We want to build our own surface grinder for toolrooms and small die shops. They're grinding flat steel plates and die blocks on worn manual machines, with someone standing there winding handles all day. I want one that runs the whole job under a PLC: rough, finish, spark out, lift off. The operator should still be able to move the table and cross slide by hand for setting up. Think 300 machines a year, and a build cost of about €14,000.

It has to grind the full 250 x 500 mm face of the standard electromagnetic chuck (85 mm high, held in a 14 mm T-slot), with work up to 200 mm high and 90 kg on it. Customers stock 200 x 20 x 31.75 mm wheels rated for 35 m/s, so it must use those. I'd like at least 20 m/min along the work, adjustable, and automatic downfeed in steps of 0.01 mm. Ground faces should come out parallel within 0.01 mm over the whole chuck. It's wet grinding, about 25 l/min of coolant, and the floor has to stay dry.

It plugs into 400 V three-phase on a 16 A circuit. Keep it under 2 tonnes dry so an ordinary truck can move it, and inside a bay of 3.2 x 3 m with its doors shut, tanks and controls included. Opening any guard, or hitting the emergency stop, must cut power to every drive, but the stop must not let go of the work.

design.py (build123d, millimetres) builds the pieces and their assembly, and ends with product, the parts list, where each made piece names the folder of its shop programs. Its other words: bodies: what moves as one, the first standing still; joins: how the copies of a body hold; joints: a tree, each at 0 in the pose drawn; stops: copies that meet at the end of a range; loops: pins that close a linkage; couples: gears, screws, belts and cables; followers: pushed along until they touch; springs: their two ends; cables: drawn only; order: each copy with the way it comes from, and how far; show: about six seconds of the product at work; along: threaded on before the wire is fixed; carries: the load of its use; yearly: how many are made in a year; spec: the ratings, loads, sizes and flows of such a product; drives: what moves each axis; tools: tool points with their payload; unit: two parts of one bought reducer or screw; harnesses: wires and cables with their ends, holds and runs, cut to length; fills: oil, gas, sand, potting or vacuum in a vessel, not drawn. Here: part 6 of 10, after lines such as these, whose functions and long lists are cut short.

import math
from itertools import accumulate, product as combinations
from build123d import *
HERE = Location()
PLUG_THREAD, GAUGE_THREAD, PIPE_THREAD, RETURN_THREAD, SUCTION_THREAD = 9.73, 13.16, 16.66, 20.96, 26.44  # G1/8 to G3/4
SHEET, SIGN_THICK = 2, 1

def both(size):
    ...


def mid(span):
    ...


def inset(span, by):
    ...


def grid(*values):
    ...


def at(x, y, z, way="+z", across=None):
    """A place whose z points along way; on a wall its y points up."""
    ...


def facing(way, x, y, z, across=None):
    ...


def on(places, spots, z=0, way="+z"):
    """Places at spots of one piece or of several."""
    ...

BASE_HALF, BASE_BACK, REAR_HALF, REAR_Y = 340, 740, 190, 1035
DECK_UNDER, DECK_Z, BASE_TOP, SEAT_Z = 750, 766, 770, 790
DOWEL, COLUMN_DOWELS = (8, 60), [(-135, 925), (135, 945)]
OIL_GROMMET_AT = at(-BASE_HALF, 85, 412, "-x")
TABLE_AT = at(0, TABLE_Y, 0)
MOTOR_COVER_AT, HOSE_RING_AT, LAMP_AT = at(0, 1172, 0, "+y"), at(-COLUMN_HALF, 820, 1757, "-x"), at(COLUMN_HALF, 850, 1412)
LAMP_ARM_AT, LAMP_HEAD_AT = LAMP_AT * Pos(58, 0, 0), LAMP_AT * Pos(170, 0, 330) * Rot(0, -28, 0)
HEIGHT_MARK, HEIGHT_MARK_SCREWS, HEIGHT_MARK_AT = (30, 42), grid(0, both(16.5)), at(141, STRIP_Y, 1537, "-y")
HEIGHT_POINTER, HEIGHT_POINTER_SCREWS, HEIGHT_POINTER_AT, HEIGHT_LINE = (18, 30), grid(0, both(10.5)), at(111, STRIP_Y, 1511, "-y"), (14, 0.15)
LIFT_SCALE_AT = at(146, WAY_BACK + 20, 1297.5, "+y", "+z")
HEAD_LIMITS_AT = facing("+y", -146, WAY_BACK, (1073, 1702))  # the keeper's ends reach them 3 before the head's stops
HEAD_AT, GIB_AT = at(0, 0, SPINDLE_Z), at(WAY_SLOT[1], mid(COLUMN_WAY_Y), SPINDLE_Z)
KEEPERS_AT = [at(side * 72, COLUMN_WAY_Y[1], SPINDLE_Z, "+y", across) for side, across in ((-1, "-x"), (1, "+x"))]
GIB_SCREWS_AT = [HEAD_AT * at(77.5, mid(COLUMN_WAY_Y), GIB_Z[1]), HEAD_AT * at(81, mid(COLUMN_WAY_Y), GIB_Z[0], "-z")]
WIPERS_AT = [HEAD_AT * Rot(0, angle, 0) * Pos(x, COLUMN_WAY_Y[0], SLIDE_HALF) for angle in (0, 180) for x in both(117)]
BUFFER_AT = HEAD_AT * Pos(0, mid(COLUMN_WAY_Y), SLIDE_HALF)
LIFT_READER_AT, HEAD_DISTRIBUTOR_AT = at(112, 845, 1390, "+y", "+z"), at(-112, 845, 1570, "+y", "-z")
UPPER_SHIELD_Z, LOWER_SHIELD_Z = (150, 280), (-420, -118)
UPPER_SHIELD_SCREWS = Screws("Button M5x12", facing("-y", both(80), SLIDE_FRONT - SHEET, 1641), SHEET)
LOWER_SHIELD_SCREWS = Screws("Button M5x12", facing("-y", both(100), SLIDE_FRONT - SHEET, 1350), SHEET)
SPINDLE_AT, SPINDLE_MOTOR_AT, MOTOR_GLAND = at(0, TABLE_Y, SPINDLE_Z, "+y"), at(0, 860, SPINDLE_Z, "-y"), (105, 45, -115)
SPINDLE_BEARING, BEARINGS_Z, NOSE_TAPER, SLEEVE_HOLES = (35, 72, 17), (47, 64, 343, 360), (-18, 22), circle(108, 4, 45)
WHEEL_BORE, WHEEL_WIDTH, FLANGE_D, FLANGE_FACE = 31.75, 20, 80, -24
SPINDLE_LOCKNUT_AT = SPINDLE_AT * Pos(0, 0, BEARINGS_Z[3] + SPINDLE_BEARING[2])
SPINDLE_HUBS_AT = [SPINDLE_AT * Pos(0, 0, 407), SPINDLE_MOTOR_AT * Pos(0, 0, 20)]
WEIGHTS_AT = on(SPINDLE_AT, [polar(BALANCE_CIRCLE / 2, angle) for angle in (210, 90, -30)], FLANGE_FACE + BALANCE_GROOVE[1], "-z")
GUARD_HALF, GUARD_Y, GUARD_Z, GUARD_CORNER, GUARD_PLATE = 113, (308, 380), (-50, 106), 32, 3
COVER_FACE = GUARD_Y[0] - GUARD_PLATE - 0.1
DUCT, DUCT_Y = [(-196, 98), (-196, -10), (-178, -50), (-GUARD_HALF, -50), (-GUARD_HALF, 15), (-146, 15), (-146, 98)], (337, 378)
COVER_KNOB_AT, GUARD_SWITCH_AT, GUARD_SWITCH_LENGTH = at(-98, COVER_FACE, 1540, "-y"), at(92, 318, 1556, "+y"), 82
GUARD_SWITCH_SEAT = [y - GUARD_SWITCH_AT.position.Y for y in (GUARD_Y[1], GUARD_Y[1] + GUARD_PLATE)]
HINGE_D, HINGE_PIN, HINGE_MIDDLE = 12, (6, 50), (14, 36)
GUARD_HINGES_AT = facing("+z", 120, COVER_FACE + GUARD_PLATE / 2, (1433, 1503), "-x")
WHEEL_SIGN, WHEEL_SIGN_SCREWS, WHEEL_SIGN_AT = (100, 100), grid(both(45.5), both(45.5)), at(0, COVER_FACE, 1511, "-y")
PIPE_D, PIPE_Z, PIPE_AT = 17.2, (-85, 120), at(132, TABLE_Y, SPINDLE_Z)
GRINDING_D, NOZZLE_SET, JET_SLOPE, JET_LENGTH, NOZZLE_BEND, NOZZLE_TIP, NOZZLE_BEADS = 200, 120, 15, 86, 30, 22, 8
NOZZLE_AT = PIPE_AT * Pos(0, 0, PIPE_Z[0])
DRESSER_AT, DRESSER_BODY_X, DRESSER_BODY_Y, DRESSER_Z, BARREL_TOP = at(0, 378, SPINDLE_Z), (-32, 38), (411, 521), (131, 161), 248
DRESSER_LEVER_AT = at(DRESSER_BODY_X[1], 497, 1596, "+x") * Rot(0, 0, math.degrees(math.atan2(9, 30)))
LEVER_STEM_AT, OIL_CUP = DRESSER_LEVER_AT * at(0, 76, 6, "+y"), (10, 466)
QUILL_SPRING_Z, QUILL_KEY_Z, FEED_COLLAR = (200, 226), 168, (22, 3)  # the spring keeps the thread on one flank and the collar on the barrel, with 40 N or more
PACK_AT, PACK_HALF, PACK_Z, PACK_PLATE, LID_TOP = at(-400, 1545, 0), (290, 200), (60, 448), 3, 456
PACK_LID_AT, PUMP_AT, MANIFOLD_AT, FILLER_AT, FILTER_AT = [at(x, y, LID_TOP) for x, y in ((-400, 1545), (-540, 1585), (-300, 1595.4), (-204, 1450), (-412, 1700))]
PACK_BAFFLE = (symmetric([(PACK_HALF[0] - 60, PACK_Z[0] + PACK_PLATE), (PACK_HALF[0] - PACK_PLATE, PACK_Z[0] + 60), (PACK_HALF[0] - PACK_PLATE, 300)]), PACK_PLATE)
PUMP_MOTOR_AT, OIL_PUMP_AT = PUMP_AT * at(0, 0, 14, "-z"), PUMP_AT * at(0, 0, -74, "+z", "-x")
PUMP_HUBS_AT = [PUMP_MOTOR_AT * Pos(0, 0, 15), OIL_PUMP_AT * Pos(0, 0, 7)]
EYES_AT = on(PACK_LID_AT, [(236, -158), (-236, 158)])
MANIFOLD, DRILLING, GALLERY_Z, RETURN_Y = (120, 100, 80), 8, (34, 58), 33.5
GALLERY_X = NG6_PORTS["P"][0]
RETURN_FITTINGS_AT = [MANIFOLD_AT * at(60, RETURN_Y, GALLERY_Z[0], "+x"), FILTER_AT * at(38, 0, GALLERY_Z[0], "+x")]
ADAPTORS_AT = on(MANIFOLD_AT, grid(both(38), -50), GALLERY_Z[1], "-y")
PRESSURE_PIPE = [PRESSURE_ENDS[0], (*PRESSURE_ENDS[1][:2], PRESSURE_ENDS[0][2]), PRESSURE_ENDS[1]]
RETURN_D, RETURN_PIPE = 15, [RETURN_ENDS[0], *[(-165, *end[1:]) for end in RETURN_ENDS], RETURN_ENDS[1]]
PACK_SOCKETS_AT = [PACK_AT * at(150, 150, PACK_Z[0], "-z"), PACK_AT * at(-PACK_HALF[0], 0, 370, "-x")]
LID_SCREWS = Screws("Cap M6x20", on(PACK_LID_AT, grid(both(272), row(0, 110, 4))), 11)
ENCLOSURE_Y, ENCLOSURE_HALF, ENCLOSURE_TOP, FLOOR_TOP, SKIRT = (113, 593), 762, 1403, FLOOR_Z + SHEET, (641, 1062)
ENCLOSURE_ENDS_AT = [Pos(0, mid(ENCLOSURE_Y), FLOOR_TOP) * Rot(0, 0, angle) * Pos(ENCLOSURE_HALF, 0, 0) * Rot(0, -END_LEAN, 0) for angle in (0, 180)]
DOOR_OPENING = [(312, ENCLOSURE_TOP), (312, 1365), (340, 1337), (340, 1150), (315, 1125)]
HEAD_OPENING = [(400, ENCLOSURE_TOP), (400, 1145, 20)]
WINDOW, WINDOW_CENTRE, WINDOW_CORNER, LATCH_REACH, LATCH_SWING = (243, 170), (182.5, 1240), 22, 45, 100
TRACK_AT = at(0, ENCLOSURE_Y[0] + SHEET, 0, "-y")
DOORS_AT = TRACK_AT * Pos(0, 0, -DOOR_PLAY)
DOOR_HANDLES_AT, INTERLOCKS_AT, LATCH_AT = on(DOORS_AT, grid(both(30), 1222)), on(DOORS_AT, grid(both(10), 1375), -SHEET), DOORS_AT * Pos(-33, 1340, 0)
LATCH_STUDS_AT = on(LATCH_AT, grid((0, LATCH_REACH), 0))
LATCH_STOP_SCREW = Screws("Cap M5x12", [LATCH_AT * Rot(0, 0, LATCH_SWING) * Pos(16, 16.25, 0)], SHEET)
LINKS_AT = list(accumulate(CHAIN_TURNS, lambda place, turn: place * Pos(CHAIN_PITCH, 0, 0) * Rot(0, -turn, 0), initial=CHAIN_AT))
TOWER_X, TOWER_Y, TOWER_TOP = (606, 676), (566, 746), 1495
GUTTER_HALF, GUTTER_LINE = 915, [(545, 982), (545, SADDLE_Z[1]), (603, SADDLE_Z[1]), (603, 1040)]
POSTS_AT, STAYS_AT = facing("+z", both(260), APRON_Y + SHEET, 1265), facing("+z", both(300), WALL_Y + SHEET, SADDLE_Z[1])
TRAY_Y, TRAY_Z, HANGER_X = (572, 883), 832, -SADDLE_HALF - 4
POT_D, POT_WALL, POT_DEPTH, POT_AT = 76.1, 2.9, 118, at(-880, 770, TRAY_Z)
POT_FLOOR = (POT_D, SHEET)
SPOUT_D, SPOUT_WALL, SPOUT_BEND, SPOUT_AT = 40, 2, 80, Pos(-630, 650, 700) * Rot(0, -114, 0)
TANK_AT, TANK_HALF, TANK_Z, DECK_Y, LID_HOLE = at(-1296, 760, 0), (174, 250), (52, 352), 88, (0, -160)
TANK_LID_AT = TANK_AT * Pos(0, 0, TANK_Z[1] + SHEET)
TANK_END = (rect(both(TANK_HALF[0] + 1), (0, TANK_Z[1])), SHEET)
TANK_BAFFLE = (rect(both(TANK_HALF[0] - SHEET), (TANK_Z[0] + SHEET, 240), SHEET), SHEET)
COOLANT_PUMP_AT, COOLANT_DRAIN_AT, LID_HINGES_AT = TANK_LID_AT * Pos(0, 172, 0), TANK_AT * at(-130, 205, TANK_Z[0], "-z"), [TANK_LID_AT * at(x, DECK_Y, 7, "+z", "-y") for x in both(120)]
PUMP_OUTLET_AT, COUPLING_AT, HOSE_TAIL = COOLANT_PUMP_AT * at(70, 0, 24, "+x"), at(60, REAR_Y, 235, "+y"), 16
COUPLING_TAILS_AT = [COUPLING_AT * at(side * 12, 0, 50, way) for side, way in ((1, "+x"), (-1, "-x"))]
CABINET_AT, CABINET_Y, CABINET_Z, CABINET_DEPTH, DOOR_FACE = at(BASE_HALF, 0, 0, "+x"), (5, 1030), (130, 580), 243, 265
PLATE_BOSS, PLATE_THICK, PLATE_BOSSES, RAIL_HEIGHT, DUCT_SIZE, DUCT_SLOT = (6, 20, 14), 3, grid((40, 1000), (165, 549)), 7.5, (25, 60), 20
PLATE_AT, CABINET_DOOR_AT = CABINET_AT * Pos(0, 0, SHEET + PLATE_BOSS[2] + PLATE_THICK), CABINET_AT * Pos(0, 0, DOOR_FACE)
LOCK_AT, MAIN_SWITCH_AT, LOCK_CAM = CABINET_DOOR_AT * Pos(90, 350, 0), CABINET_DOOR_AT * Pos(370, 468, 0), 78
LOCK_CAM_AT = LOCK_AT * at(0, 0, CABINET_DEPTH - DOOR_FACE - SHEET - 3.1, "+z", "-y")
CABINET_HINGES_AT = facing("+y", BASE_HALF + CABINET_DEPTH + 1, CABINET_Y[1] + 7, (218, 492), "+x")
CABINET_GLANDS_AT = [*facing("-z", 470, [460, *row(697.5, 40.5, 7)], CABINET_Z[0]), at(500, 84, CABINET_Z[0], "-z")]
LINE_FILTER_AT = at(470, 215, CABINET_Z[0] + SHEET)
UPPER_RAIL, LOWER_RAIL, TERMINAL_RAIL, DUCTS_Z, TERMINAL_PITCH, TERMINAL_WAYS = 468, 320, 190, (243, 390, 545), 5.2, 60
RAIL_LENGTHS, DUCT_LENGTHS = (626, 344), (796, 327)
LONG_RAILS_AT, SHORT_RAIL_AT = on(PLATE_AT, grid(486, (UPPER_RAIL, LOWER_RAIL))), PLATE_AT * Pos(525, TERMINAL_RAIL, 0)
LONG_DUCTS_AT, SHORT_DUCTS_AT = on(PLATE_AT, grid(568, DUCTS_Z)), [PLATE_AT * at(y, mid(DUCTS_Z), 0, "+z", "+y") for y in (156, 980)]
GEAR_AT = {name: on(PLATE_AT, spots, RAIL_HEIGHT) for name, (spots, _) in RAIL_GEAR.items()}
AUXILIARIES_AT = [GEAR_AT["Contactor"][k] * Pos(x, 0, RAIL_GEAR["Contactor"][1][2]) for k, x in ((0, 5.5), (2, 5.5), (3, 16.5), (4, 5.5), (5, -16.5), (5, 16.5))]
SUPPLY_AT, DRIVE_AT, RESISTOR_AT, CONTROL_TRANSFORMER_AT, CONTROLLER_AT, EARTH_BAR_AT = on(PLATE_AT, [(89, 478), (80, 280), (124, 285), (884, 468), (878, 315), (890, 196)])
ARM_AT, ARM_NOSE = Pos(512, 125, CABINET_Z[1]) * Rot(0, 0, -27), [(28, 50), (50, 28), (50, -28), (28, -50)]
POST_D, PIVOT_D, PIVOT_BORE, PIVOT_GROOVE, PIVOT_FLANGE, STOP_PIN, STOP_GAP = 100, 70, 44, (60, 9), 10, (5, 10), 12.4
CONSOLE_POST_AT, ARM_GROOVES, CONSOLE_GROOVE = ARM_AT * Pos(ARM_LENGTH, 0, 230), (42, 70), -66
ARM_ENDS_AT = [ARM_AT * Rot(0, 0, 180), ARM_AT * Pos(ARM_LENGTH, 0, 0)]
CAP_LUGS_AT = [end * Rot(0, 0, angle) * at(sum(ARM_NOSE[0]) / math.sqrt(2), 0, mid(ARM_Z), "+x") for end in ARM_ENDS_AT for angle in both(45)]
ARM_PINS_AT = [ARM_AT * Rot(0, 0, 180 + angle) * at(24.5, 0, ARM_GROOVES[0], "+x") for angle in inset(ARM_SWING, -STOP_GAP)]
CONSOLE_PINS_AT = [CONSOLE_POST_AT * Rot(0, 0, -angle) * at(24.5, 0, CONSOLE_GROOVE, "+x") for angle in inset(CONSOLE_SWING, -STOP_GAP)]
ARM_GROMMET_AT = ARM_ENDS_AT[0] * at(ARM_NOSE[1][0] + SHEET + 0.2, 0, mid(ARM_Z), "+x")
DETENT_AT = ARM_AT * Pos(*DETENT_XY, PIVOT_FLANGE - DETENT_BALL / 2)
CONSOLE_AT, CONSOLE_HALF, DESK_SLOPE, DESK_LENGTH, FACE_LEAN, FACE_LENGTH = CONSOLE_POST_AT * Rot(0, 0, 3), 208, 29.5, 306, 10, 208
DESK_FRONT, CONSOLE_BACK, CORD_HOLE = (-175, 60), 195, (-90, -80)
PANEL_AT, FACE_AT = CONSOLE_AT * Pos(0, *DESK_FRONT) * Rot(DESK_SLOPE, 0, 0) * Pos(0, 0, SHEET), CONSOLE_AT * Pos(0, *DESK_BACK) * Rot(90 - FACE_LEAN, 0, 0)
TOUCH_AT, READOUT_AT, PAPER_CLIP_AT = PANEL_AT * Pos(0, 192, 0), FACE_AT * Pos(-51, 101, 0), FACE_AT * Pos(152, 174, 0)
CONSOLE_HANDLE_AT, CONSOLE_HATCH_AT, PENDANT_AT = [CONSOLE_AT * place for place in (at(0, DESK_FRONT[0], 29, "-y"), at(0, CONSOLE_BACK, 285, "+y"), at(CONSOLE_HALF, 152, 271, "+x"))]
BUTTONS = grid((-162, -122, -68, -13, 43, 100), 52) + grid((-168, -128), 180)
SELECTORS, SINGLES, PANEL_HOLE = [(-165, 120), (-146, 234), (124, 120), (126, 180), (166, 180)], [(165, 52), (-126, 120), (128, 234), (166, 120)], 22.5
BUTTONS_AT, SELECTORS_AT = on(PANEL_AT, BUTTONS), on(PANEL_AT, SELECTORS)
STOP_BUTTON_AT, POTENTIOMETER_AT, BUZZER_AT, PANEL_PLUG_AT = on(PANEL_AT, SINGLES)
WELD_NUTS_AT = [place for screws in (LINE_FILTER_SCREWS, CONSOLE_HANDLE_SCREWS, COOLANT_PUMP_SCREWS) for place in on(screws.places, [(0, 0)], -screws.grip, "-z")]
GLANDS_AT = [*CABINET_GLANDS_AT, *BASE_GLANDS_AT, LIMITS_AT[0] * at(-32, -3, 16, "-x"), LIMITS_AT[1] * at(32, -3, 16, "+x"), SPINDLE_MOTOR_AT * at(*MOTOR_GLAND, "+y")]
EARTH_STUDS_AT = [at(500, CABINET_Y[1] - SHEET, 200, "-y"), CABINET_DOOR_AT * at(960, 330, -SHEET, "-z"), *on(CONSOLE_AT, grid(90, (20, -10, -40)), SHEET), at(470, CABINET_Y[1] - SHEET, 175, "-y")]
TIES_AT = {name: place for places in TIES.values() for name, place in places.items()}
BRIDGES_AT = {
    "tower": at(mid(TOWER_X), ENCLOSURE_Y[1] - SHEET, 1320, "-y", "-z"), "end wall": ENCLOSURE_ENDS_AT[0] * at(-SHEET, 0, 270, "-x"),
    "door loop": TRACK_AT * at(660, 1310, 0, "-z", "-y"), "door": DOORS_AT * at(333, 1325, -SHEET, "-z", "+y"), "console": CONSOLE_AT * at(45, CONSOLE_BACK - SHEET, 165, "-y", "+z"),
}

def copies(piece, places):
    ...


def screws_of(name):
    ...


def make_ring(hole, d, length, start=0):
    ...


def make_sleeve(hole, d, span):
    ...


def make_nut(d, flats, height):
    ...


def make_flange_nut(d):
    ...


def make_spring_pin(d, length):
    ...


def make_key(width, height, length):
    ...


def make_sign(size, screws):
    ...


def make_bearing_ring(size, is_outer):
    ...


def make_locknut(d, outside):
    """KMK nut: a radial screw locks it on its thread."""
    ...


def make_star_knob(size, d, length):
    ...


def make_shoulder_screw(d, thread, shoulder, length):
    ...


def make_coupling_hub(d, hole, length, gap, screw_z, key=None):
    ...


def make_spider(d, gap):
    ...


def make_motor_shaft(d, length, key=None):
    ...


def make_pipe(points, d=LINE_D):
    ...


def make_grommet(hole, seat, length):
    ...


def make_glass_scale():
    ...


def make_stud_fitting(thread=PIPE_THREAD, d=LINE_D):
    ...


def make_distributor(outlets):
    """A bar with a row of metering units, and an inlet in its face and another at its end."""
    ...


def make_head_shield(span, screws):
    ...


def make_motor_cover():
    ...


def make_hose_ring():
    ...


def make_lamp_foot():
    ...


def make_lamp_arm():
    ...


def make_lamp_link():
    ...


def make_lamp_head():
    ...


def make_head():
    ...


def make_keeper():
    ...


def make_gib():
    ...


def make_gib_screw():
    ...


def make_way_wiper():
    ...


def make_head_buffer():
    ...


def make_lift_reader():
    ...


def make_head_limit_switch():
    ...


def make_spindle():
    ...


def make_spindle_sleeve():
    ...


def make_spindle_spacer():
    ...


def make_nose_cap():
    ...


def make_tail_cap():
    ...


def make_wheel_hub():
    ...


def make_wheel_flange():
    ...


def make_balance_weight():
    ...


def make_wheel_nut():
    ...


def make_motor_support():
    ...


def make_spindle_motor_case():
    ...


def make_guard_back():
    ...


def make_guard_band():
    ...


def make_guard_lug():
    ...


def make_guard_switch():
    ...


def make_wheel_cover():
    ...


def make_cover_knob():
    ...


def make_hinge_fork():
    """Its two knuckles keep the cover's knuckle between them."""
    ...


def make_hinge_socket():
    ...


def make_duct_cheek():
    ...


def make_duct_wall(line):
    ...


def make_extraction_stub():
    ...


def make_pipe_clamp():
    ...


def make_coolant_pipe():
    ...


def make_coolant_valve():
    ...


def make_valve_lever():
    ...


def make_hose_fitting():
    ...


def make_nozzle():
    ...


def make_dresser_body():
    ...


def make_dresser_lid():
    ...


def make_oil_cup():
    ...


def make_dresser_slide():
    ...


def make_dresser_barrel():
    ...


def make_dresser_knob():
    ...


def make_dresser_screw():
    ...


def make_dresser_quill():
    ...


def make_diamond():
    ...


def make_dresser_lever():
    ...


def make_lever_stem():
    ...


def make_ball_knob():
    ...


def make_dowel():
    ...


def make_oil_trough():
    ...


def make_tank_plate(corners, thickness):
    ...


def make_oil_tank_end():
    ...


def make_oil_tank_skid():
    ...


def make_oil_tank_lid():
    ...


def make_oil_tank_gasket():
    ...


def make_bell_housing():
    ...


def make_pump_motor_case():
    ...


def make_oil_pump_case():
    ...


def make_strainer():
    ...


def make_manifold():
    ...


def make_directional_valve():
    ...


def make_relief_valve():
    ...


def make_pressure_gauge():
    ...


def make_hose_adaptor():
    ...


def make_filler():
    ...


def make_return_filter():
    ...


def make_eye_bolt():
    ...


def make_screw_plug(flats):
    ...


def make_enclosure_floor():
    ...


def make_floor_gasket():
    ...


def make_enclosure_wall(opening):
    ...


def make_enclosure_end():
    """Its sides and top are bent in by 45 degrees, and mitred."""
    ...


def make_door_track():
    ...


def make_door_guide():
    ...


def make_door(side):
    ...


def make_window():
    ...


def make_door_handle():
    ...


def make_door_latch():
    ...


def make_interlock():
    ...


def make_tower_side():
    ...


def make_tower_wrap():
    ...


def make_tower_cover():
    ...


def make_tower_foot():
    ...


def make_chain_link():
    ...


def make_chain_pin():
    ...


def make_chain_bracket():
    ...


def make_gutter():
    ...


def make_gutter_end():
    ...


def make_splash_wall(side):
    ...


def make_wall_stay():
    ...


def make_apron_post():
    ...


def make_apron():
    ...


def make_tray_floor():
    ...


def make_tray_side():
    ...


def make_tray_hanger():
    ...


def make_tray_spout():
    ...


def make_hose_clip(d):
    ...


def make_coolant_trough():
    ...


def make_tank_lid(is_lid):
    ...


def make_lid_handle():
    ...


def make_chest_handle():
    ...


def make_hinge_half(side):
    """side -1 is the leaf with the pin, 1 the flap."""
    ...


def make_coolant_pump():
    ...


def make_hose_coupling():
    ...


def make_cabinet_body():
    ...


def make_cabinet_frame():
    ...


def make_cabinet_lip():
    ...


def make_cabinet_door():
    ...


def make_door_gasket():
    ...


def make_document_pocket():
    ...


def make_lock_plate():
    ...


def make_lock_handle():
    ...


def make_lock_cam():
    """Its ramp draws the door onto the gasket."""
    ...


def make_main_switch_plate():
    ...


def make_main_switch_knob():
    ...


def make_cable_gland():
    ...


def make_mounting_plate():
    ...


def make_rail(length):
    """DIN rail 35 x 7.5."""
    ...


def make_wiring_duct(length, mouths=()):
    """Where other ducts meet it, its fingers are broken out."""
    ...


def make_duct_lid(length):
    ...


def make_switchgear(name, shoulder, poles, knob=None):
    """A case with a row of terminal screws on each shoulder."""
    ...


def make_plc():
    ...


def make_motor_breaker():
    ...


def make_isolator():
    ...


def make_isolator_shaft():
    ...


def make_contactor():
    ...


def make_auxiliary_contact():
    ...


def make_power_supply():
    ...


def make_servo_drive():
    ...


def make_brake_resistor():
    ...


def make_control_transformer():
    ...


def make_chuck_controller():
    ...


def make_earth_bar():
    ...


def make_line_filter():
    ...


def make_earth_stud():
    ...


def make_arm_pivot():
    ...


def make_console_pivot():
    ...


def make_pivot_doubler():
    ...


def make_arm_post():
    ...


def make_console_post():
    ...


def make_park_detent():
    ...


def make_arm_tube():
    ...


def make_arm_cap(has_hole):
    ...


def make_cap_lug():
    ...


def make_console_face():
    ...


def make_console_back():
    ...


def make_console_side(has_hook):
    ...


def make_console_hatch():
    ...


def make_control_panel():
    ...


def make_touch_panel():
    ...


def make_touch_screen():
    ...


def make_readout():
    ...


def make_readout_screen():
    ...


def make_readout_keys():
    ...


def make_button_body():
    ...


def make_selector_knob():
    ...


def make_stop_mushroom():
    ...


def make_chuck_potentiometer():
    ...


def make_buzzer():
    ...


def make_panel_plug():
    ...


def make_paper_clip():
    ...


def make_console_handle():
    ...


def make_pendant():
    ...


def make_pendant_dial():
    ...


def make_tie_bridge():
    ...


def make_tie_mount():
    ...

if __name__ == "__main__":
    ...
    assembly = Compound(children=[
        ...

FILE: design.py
        HEAD_AT * make_head_shield(UPPER_SHIELD_Z, UPPER_SHIELD_SCREWS),  # Upper shield-1
        HEAD_AT * make_head_shield(LOWER_SHIELD_Z, LOWER_SHIELD_SCREWS),  # Lower shield-1
        MOTOR_COVER_AT * make_motor_cover(),  # Motor cover-1
        HOSE_RING_AT * make_hose_ring(),  # Hose ring-1
        HEIGHT_MARK_AT * make_sign(HEIGHT_MARK, HEIGHT_MARK_SCREWS),  # Height mark-1
        HEIGHT_POINTER_AT * make_sign(HEIGHT_POINTER, HEIGHT_POINTER_SCREWS),  # Height pointer-1
        LAMP_AT * make_lamp_foot(),  # Lamp foot-1
        LAMP_ARM_AT * make_lamp_arm(),  # Lamp arm-1
        LAMP_ARM_AT * make_lamp_link(),  # Lamp link-1
        LAMP_HEAD_AT * make_lamp_head(),  # Lamp head-1
        HEAD_AT * make_head(),  # Head-1
        *copies(make_keeper(), KEEPERS_AT),  # Keeper
        GIB_AT * make_gib(),  # Gib-1
        *copies(make_gib_screw(), GIB_SCREWS_AT),  # Gib screw
        *copies(make_way_wiper(), WIPERS_AT),  # Way wiper
        BUFFER_AT * make_head_buffer(),  # Head buffer-1
        HEAD_DISTRIBUTOR_AT * make_distributor(5),  # Head distributor-1
        LIFT_READER_AT * make_lift_reader(),  # Lift reader-1
        LIFT_SCALE_AT * make_glass_scale(),  # Lift scale-1
        *copies(make_ring(5.3, 12, 20), on(LIFT_SCALE_AT, grid(both(200), 0), -20)),  # Scale spacer
        *copies(make_head_limit_switch(), HEAD_LIMITS_AT),  # Head limit switch
        SPINDLE_AT * make_spindle(),  # Spindle-1
        SPINDLE_AT * make_spindle_sleeve(),  # Spindle sleeve-1
        *copies(make_bearing_ring(SPINDLE_BEARING, False), [SPINDLE_AT * Pos(0, 0, z) for z in BEARINGS_Z]),  # Spindle bearing inner
        *copies(make_bearing_ring(SPINDLE_BEARING, True), [SPINDLE_AT * Pos(0, 0, z) for z in BEARINGS_Z]),  # Spindle bearing outer
        SPINDLE_AT * Pos(0, 0, BEARINGS_Z[1] + SPINDLE_BEARING[2]) * make_spindle_spacer(),  # Spindle spacer-1
        SPINDLE_LOCKNUT_AT * make_locknut(35, 52),  # Spindle locknut-1
        SPINDLE_AT * make_nose_cap(),  # Nose cap-1
        SPINDLE_AT * make_tail_cap(),  # Tail cap-1
        SPINDLE_AT * make_wheel_hub(),  # Wheel hub-1
        SPINDLE_AT * make_ring(WHEEL_BORE, GRINDING_D, WHEEL_WIDTH, -WHEEL_WIDTH / 2),  # Grinding wheel-1
        SPINDLE_AT * make_wheel_flange(),  # Wheel flange-1
        *copies(make_balance_weight(), WEIGHTS_AT),  # Balance weight
        SPINDLE_AT * Pos(0, 0, -38) * make_wheel_nut(),  # Wheel nut-1
        SPINDLE_AT * Pos(0, 8, 409) * make_key(8, 7, 25),  # Spindle key-1
        *copies(make_coupling_hub(55, 24, 30, 18, 13, (8, 3.3)), SPINDLE_HUBS_AT),  # Spindle coupling hub
        SPINDLE_HUBS_AT[0] * Pos(0, 0, 30) * make_spider(55, 18),  # Spindle spider-1
        SPINDLE_MOTOR_AT * make_motor_support(),  # Motor support-1
        SPINDLE_MOTOR_AT * make_spindle_motor_case(),  # Spindle motor case-1
        SPINDLE_MOTOR_AT * make_motor_shaft(24, 50, (8, 3)),  # Spindle motor shaft-1
        HEAD_AT * make_guard_back(),  # Guard back-1
        HEAD_AT * make_guard_band(),  # Guard band-1
        COVER_KNOB_AT * make_guard_lug(),  # Guard lug-1
        GUARD_SWITCH_AT * make_guard_switch(),  # Guard switch-1
        GUARD_SWITCH_AT * Pos(0, 0, GUARD_SWITCH_SEAT[1]) * make_nut(18, 24, 4),  # Guard switch nut-1
        GUARD_SWITCH_AT * make_ring(0, 18, 7, COVER_FACE + GUARD_PLATE - GUARD_SWITCH_AT.position.Y),  # Guard magnet-1
        HEAD_AT * make_wheel_cover(),  # Wheel cover-1
        WHEEL_SIGN_AT * make_sign(WHEEL_SIGN, WHEEL_SIGN_SCREWS),  # Wheel data plate-1
        COVER_KNOB_AT * make_cover_knob(),  # Cover knob-1
        LOCK_CAM_AT * make_ring(4.3, 12, 1, -1),  # Cam washer-1
        *copies(make_hinge_fork(), GUARD_HINGES_AT),  # Hinge fork
        *copies(make_spring_pin(*HINGE_PIN), GUARD_HINGES_AT),  # Hinge pin
        *copies(make_hinge_socket(), GUARD_HINGES_AT),  # Hinge socket
        *copies(make_duct_cheek(), on(HEAD_AT, grid(0, inset(DUCT_Y, -SHEET / 2)))),  # Duct cheek
        HEAD_AT * make_duct_wall(DUCT[:4]),  # Duct outer wall-1
        HEAD_AT * make_duct_wall(DUCT[4:]),  # Duct inner wall-1
        HEAD_AT * Pos(mid((DUCT[0][0], DUCT[-1][0])), mid(DUCT_Y), DUCT[0][1]) * make_extraction_stub(),  # Extraction stub-1
        PIPE_AT * Pos(0, 0, 60) * make_pipe_clamp(),  # Pipe clamp-1
        PIPE_AT * at(PIPE_D / 2, 0, 60, "+x") * make_star_knob(34, 8, 20),  # Pipe knob-1
        PIPE_AT * make_coolant_pipe(),  # Coolant pipe-1
        PIPE_AT * Pos(0, 0, PIPE_Z[1]) * make_coolant_valve(),  # Coolant valve-1
        PIPE_AT * Pos(0, 0, PIPE_Z[1] + 25) * make_valve_lever(),  # Valve lever-1
        PIPE_AT * Pos(0, 0, PIPE_Z[1] + 50) * make_hose_fitting(),  # Hose fitting-1
        NOZZLE_AT * make_nozzle(),  # Nozzle-1
        HEAD_AT * make_dresser_body(),  # Dresser body-1
        HEAD_AT * make_dresser_lid(),  # Dresser lid-1
        HEAD_AT * Pos(*OIL_CUP, 173) * make_oil_cup(),  # Oil cup-1
        DRESSER_AT * make_dresser_slide(),  # Dresser slide-1
        *copies(make_dowel(), [DRESSER_AT * at(-10, 110, mid(DRESSER_Z), "+x"), *on(HERE, COLUMN_DOWELS, SEAT_Z - DOWEL[1] / 2)]),  # Dowel
        DRESSER_AT * make_dresser_barrel(),  # Dresser barrel-1
        DRESSER_AT * make_dresser_knob(),  # Dresser knob-1
        DRESSER_AT * make_dresser_screw(),  # Dresser screw-1
        DRESSER_AT * make_dresser_quill(),  # Dresser quill-1
        DRESSER_AT * make_sleeve(14.8, 18, QUILL_SPRING_Z),  # Quill spring-1
        DRESSER_AT * make_diamond(),  # Diamond-1
        DRESSER_LEVER_AT * make_dresser_lever(),  # Dresser lever-1
        DRESSER_LEVER_AT * make_shoulder_screw(8, 13, 10, 12),  # Lever pivot-1
        LEVER_STEM_AT * make_lever_stem(),  # Lever stem-1
        LEVER_STEM_AT * Pos(0, 0, 52) * make_ball_knob(),  # Ball knob-1
        PACK_AT * make_oil_trough(),  # Oil trough-1
        *copies(make_oil_tank_end(), on(PACK_AT, grid(0, both(PACK_HALF[1] - PACK_PLATE / 2)))),  # Oil tank end
        PACK_AT * Pos(0, 112, 0) * make_tank_plate(*PACK_BAFFLE),  # Oil baffle-1
        *copies(make_oil_tank_skid(), [PACK_AT * at(x, 0, 0, "+z", "+y") for x in both(240)]),  # Oil tank skid
        PACK_LID_AT * make_oil_tank_lid(),  # Oil tank lid-1
        PACK_LID_AT * make_oil_tank_gasket(),  # Oil tank gasket-1
        *copies(make_flange_nut(6), on(LID_SCREWS.places, [(0, 0)], -LID_SCREWS.grip, "-z")),  # Lid nut
        PUMP_AT * make_bell_housing(),  # Bell housing-1
        PUMP_MOTOR_AT * make_pump_motor_case(),  # Pump motor case-1
        PUMP_MOTOR_AT * make_motor_shaft(19, 40, (6, 2.5)),  # Pump motor shaft-1
        PUMP_HUBS_AT[0] * make_coupling_hub(40, 19, 25, 16, 11, (6, 2.8)),  # Motor coupling hub-1
        PUMP_HUBS_AT[1] * make_coupling_hub(40, 15.88, 25, 16, 13, (4, 2)),  # Pump coupling hub-1
        PUMP_HUBS_AT[0] * Pos(0, 0, 25) * make_spider(40, 16),  # Pump spider-1
        OIL_PUMP_AT * make_oil_pump_case(),  # Oil pump case-1
        OIL_PUMP_AT * make_motor_shaft(15.88, 32, (4, 1.7)),  # Oil pump shaft-1
        OIL_PUMP_AT * Pos(0, 0, -125) * make_strainer(),  # Strainer-1
        MANIFOLD_AT * make_manifold(),  # Manifold-1
        MANIFOLD_AT * make_directional_valve(),  # Directional valve-1
        MANIFOLD_AT * at(GALLERY_X, 50, GALLERY_Z[0], "+y") * make_relief_valve(),  # Relief valve-1
        MANIFOLD_AT * at(GALLERY_X, -50, GALLERY_Z[0], "-y") * make_pressure_gauge(),  # Pressure gauge-1
        *copies(make_hose_adaptor(), ADAPTORS_AT),  # Hose adaptor
        HERE * make_pipe(PRESSURE_PIPE),  # Pressure pipe-1
        HERE * make_pipe(RETURN_PIPE, RETURN_D),  # Return pipe-1
        *copies(make_stud_fitting(RETURN_THREAD, RETURN_D), RETURN_FITTINGS_AT),  # Return fitting
        FILTER_AT * make_return_filter(),  # Return filter-1
        FILLER_AT * make_filler(),  # Filler-1
        *copies(make_eye_bolt(), EYES_AT),  # Eye bolt
        *copies(make_nut(10, 16, 8.4), on(EYES_AT, [(0, 0)], -6, "-z")),  # Eye nut
        *copies(make_ring(PIPE_THREAD, 26, 15), [COOLANT_DRAIN_AT, *PACK_SOCKETS_AT]),  # Tank socket
        *copies(make_screw_plug(17), on([COOLANT_DRAIN_AT, PACK_SOCKETS_AT[0]], [(0, 0)], 15)),  # Drain plug
        PACK_SOCKETS_AT[1] * Pos(0, 0, 15) * make_screw_plug(20),  # Sight glass-1
        HERE * make_enclosure_floor(),  # Enclosure floor-1
        TABLE_AT * make_floor_gasket(),  # Floor gasket-1
        at(0, ENCLOSURE_Y[0], 0) * make_enclosure_wall(DOOR_OPENING),  # Enclosure front-1
        at(0, ENCLOSURE_Y[1] - SHEET, 0) * make_enclosure_wall(HEAD_OPENING),  # Enclosure rear-1
        *copies(make_enclosure_end(), ENCLOSURE_ENDS_AT),  # Enclosure end
        TRACK_AT * make_door_track(),  # Door track-1
        *copies(make_door_guide(), on(TRACK_AT, grid(both(460), ENCLOSURE_TOP))),  # Door guide
        DOORS_AT * make_door(-1),  # Left door-1
        DOORS_AT * make_door(1),  # Right door-1
        *copies(make_window(), on(DOORS_AT, grid(both(WINDOW_CENTRE[0]), WINDOW_CENTRE[1]), -SHEET)),  # Window
        *copies(make_door_handle(), DOOR_HANDLES_AT),  # Door handle
        LATCH_AT * make_door_latch(),  # Door latch-1
        *copies(make_shoulder_screw(5, 9.5, 6, 10), LATCH_STUDS_AT),  # Latch stud
        *copies(make_nut(5, 8, 4.7), on(LATCH_STUDS_AT + LATCH_STOP_SCREW.places, [(0, 0)], -SHEET, "-z")),  # Latch nut
        INTERLOCKS_AT[0] * make_interlock(),  # Interlock magnet-1
        INTERLOCKS_AT[1] * make_interlock(),  # Interlock switch-1
        *copies(make_tower_side(), facing("+z", inset(TOWER_X, SHEET / 2), 0, 0)),  # Tower side
        HERE * make_tower_wrap(),  # Tower wrap-1
        HERE * make_tower_cover(),  # Tower cover-1
        HERE * make_tower_foot(),  # Tower foot-1
        *copies(make_chain_link(), LINKS_AT),  # Chain link
        *copies(make_chain_pin(), [link * at(0, 0, 0, way) for link in LINKS_AT[1:] for way in ("-y", "+y")]),  # Chain pin
        HERE * make_chain_bracket(),  # Chain bracket-1
        HERE * make_gutter(),  # Gutter-1
        *copies(make_gutter_end(), facing("+z", both(GUTTER_HALF + SHEET / 2), 0, 0)),  # Gutter end
        HERE * make_splash_wall(-1),  # Left splash wall-1
        HERE * make_splash_wall(1),  # Right splash wall-1
        *copies(make_wall_stay(), STAYS_AT),  # Wall stay
        *copies(make_apron_post(), POSTS_AT),  # Apron post
        HERE * make_apron(),  # Apron-1
        HERE * make_tray_floor(),  # Tray floor-1
        *copies(make_tray_side(), facing("+z", 0, inset(TRAY_Y, -SHEET / 2), 0)),  # Tray side
        HERE * make_tray_hanger(),  # Tray hanger-1
        POT_AT * make_ring(POT_D - 2 * POT_WALL, POT_D, POT_DEPTH, -POT_DEPTH),  # Grit pot-1
        POT_AT * Pos(0, 0, -POT_DEPTH - SHEET) * make_ring(0, *POT_FLOOR),  # Grit pot floor-1
        HERE * make_tray_spout(),  # Tray spout-1
        SPOUT_AT * Pos(0, 0, 96) * make_hose_clip(SPOUT_D),  # Drain hose clip-1
        TANK_AT * make_coolant_trough(),  # Coolant trough-1
        *copies(make_tank_plate(*TANK_END), on(TANK_AT, grid(0, both(TANK_HALF[1] + SHEET / 2)))),  # Coolant tank end
        TANK_AT * make_tank_plate(*TANK_BAFFLE),  # Coolant baffle-1
        TANK_LID_AT * make_tank_lid(True),  # Coolant lid-1
        TANK_LID_AT * make_tank_lid(False),  # Pump deck-1
        TANK_LID_AT * Pos(0, -215, 0) * make_lid_handle(),  # Lid handle-1
        *copies(make_chest_handle(), [TANK_AT * at(0, side * (TANK_HALF[1] + SHEET), 266, way) for side, way in ((-1, "-y"), (1, "+y"))]),  # Chest handle
        COOLANT_PUMP_AT * make_coolant_pump(),  # Coolant pump-1
        COUPLING_AT * make_hose_coupling(),  # Hose coupling-1
        *copies(make_hose_clip(HOSE_TAIL), on([PUMP_OUTLET_AT, *COUPLING_TAILS_AT], [(0, 0)], 18)),  # Hose clip
        CABINET_AT * make_cabinet_body(),  # Cabinet body-1
        CABINET_AT * Pos(0, 0, CABINET_DEPTH) * make_cabinet_frame(),  # Cabinet frame-1
        at(BASE_HALF + CABINET_DEPTH, 0, 0) * make_cabinet_lip(),  # Cabinet lip-1
        *copies(make_ring(*PLATE_BOSS), on(CABINET_AT, PLATE_BOSSES, SHEET)),  # Plate boss
        CABINET_DOOR_AT * make_cabinet_door(),  # Cabinet door-1
        CABINET_DOOR_AT * make_door_gasket(),  # Door gasket-1
        *copies(make_hinge_half(-1), CABINET_HINGES_AT + LID_HINGES_AT),  # Hinge leaf
        *copies(make_hinge_half(1), CABINET_HINGES_AT + LID_HINGES_AT),  # Hinge flap
        CABINET_DOOR_AT * at(760, 296, -SHEET, "-z", "-x") * make_document_pocket(),  # Document pocket-1
        LOCK_AT * make_lock_plate(),  # Lock plate-1
        LOCK_AT * make_lock_handle(),  # Lock handle-1
        LOCK_CAM_AT * make_lock_cam(),  # Lock cam-1
        MAIN_SWITCH_AT * make_main_switch_plate(),  # Main switch plate-1
        MAIN_SWITCH_AT * make_main_switch_knob(),  # Main switch knob-1
        *copies(make_cable_gland(), GLANDS_AT),  # Cable gland
        *copies(make_nut(20, 26, 6), on(CABINET_GLANDS_AT, [(0, 0)], -SHEET, "-z")),  # Gland nut
        PLATE_AT * make_mounting_plate(),  # Mounting plate-1
        *copies(make_rail(RAIL_LENGTHS[0]), LONG_RAILS_AT),  # Long rail
        SHORT_RAIL_AT * make_rail(RAIL_LENGTHS[1]),  # Short rail-1
        *copies(make_wiring_duct(DUCT_LENGTHS[0]), LONG_DUCTS_AT),  # Long duct
        *copies(make_duct_lid(DUCT_LENGTHS[0]), LONG_DUCTS_AT),  # Long duct lid
        *copies(make_wiring_duct(DUCT_LENGTHS[1], [z - mid(DUCTS_Z) for z in DUCTS_Z]), SHORT_DUCTS_AT),  # Short duct
        *copies(make_duct_lid(DUCT_LENGTHS[1]), SHORT_DUCTS_AT),  # Short duct lid
        *copies(make_plc(), GEAR_AT["PLC"]),  # PLC
        *copies(make_switchgear("Common terminals", 34, 4), GEAR_AT["Common terminals"]),  # Common terminals
        *copies(make_isolator(), GEAR_AT["Isolator"]),  # Isolator
        *copies(make_isolator_shaft(), GEAR_AT["Isolator"]),  # Isolator shaft
        *copies(make_switchgear("Relay", 32, 2), GEAR_AT["Relay"]),  # Relay
        *copies(make_motor_breaker(), GEAR_AT["Motor breaker"]),  # Motor breaker
        *copies(make_switchgear("Solid state relay", 70, 2), GEAR_AT["Solid state relay"]),  # Solid state relay

        *copies(make_switchgear("Miniature breaker", 48, 1, (12, 8, 9)), GEAR_AT["Miniature breaker"]),  # Miniature breaker
        *copies(make_contactor(), GEAR_AT["Contactor"]),  # Contactor
        *copies(make_switchgear("Timer", 52, 4, (30, 30, 4)), GEAR_AT["Timer"]),  # Timer
        *copies(make_switchgear("Terminal row", 34, TERMINAL_WAYS), GEAR_AT["Terminal row"]),  # Terminal row
        *copies(make_auxiliary_contact(), AUXILIARIES_AT),  # Auxiliary contact
        SUPPLY_AT * make_power_supply(),  # Power supply-1
        DRIVE_AT * make_servo_drive(),  # Servo drive-1
        RESISTOR_AT * make_brake_resistor(),  # Brake resistor-1
        CONTROL_TRANSFORMER_AT * make_control_transformer(),  # Control transformer-1
        CONTROLLER_AT * make_chuck_controller(),  # Chuck controller-1
        EARTH_BAR_AT * make_earth_bar(),  # Earth bar-1
        LINE_FILTER_AT * make_line_filter(),  # Line filter-1
        *copies(make_earth_stud(), EARTH_STUDS_AT),  # Earth stud
        HERE * make_pivot_doubler(),  # Pivot doubler-1
        ARM_AT * make_arm_pivot(),  # Arm pivot-1
        ARM_AT * make_arm_post(),  # Arm post-1
        DETENT_AT * make_park_detent(),  # Park detent-1
        ARM_AT * make_arm_tube(),  # Arm tube-1
        ARM_ENDS_AT[0] * make_arm_cap(True),  # Arm cap-1
        ARM_ENDS_AT[1] * make_arm_cap(False),  # Arm nose-1
        *copies(make_cap_lug(), CAP_LUGS_AT),  # Cap lug
        *copies(make_spring_pin(*STOP_PIN), ARM_PINS_AT + CONSOLE_PINS_AT),  # Stop pin
        CONSOLE_POST_AT * make_console_post(),  # Console post-1
        CONSOLE_POST_AT * make_console_pivot(),  # Console pivot-1
        CONSOLE_AT * make_console_face(),  # Console face-1
        CONSOLE_AT * make_console_back(),  # Console back-1
        CONSOLE_AT * Pos(SHEET / 2 - CONSOLE_HALF, 0, 0) * make_console_side(False),  # Console left side-1
        CONSOLE_AT * Pos(CONSOLE_HALF - SHEET / 2, 0, 0) * make_console_side(True),  # Console right side-1
        CONSOLE_HATCH_AT * make_console_hatch(),  # Console hatch-1
        PANEL_AT * make_control_panel(),  # Control panel-1
        TOUCH_AT * make_touch_panel(),  # Touch panel-1
        TOUCH_AT * make_touch_screen(),  # Touch screen-1
        READOUT_AT * make_readout(),  # Readout-1
        READOUT_AT * make_readout_screen(),  # Readout screen-1
        READOUT_AT * make_readout_keys(),  # Readout keys-1
        *copies(make_button_body(), BUTTONS_AT),  # Button body
        *copies(make_ring(0, 23, 6, 7), BUTTONS_AT),  # Button cap
        *copies(make_button_body(), SELECTORS_AT),  # Selector body
        *copies(make_selector_knob(), SELECTORS_AT),  # Selector knob
        STOP_BUTTON_AT * make_button_body(),  # Stop button body-1
        STOP_BUTTON_AT * make_stop_mushroom(),  # Stop mushroom-1
        POTENTIOMETER_AT * make_chuck_potentiometer(),  # Chuck potentiometer-1
        BUZZER_AT * make_buzzer(),  # Buzzer-1
        PANEL_PLUG_AT * make_panel_plug(),  # Panel plug-1
        *copies(make_ring(22, 28, 6), on(PANEL_AT, BUTTONS + SELECTORS + SINGLES, -SHEET, "-z")),  # Panel nut
        PAPER_CLIP_AT * make_paper_clip(),  # Paper clip-1
        CONSOLE_HANDLE_AT * make_console_handle(),  # Console handle-1
        PENDANT_AT * make_pendant(),  # Pendant-1
        PENDANT_AT * make_pendant_dial(),  # Pendant dial-1
        *copies(make_flange_nut(5), WELD_NUTS_AT),  # Weld nut
        *copies(make_tie_mount(), TIES_AT.values()),  # Tie mount
        *copies(make_tie_bridge(), BRIDGES_AT.values()),  # Tie bridge
        *copies(make_grommet(6.2, 12, 6), [OIL_GROMMET_AT, CONSOLE_AT * at(*CORD_HOLE, 0, "-z")]),  # Oil grommet
        ARM_GROMMET_AT * make_grommet(11, 20.2, 5),  # Cable grommet-1
        *screws_of("Button screw M3x6"),  # Button screw M3x6
        *screws_of("Button screw M4x8"),  # Button screw M4x8
        *screws_of("Button screw M5x12"),  # Button screw M5x12
        *screws_of("Button screw M6x12"),  # Button screw M6x12
        *screws_of("Cap screw M5x12"),  # Cap screw M5x12
        *screws_of("Cap screw M5x25"),  # Cap screw M5x25
        *screws_of("Cap screw M5x35"),  # Cap screw M5x35
        *screws_of("Cap screw M5x50"),  # Cap screw M5x50
        *screws_of("Cap screw M6x16"),  # Cap screw M6x16
        *screws_of("Cap screw M6x20"),  # Cap screw M6x20
        *screws_of("Cap screw M6x25"),  # Cap screw M6x25
        *screws_of("Cap screw M6x45"),  # Cap screw M6x45
        *screws_of("Cap screw M6x80"),  # Cap screw M6x80
        *screws_of("Cap screw M8x16"),  # Cap screw M8x16
        *screws_of("Cap screw M8x20"),  # Cap screw M8x20
        *screws_of("Cap screw M8x25"),  # Cap screw M8x25
        *screws_of("Cap screw M8x70"),  # Cap screw M8x70
        *screws_of("Cap screw M10x25"),  # Cap screw M10x25
        *screws_of("Cap screw M10x40"),  # Cap screw M10x40
        *screws_of("Cap screw M10x80"),  # Cap screw M10x80
        *screws_of("Cap screw M12x50"),  # Cap screw M12x50
        *screws_of("Cap screw M16x70"),  # Cap screw M16x70
        *screws_of("Dog screw M5x8"),  # Dog screw M5x8
        *screws_of("Hex bolt M20x80"),  # Hex bolt M20x80
        *screws_of("Set screw M4x4"),  # Set screw M4x4
        *screws_of("Set screw M4x8"),  # Set screw M4x8
        *screws_of("Set screw M5x5"),  # Set screw M5x5
        *screws_of("Set screw M6x10"),  # Set screw M6x10
        *screws_of("Set screw M8x8"),  # Set screw M8x8
    ])


BLUE, GREY, YELLOW = "#4f7ca8 paint", "#d0d4d9 paint", "#f0a818 paint"
SCREW_STANDARDS = {"Cap": "ISO4762", "Button": "ISO7380", "Set": "ISO4026", "Hex": "ISO4017", "Dog": "dog point set screw ISO 4028"}
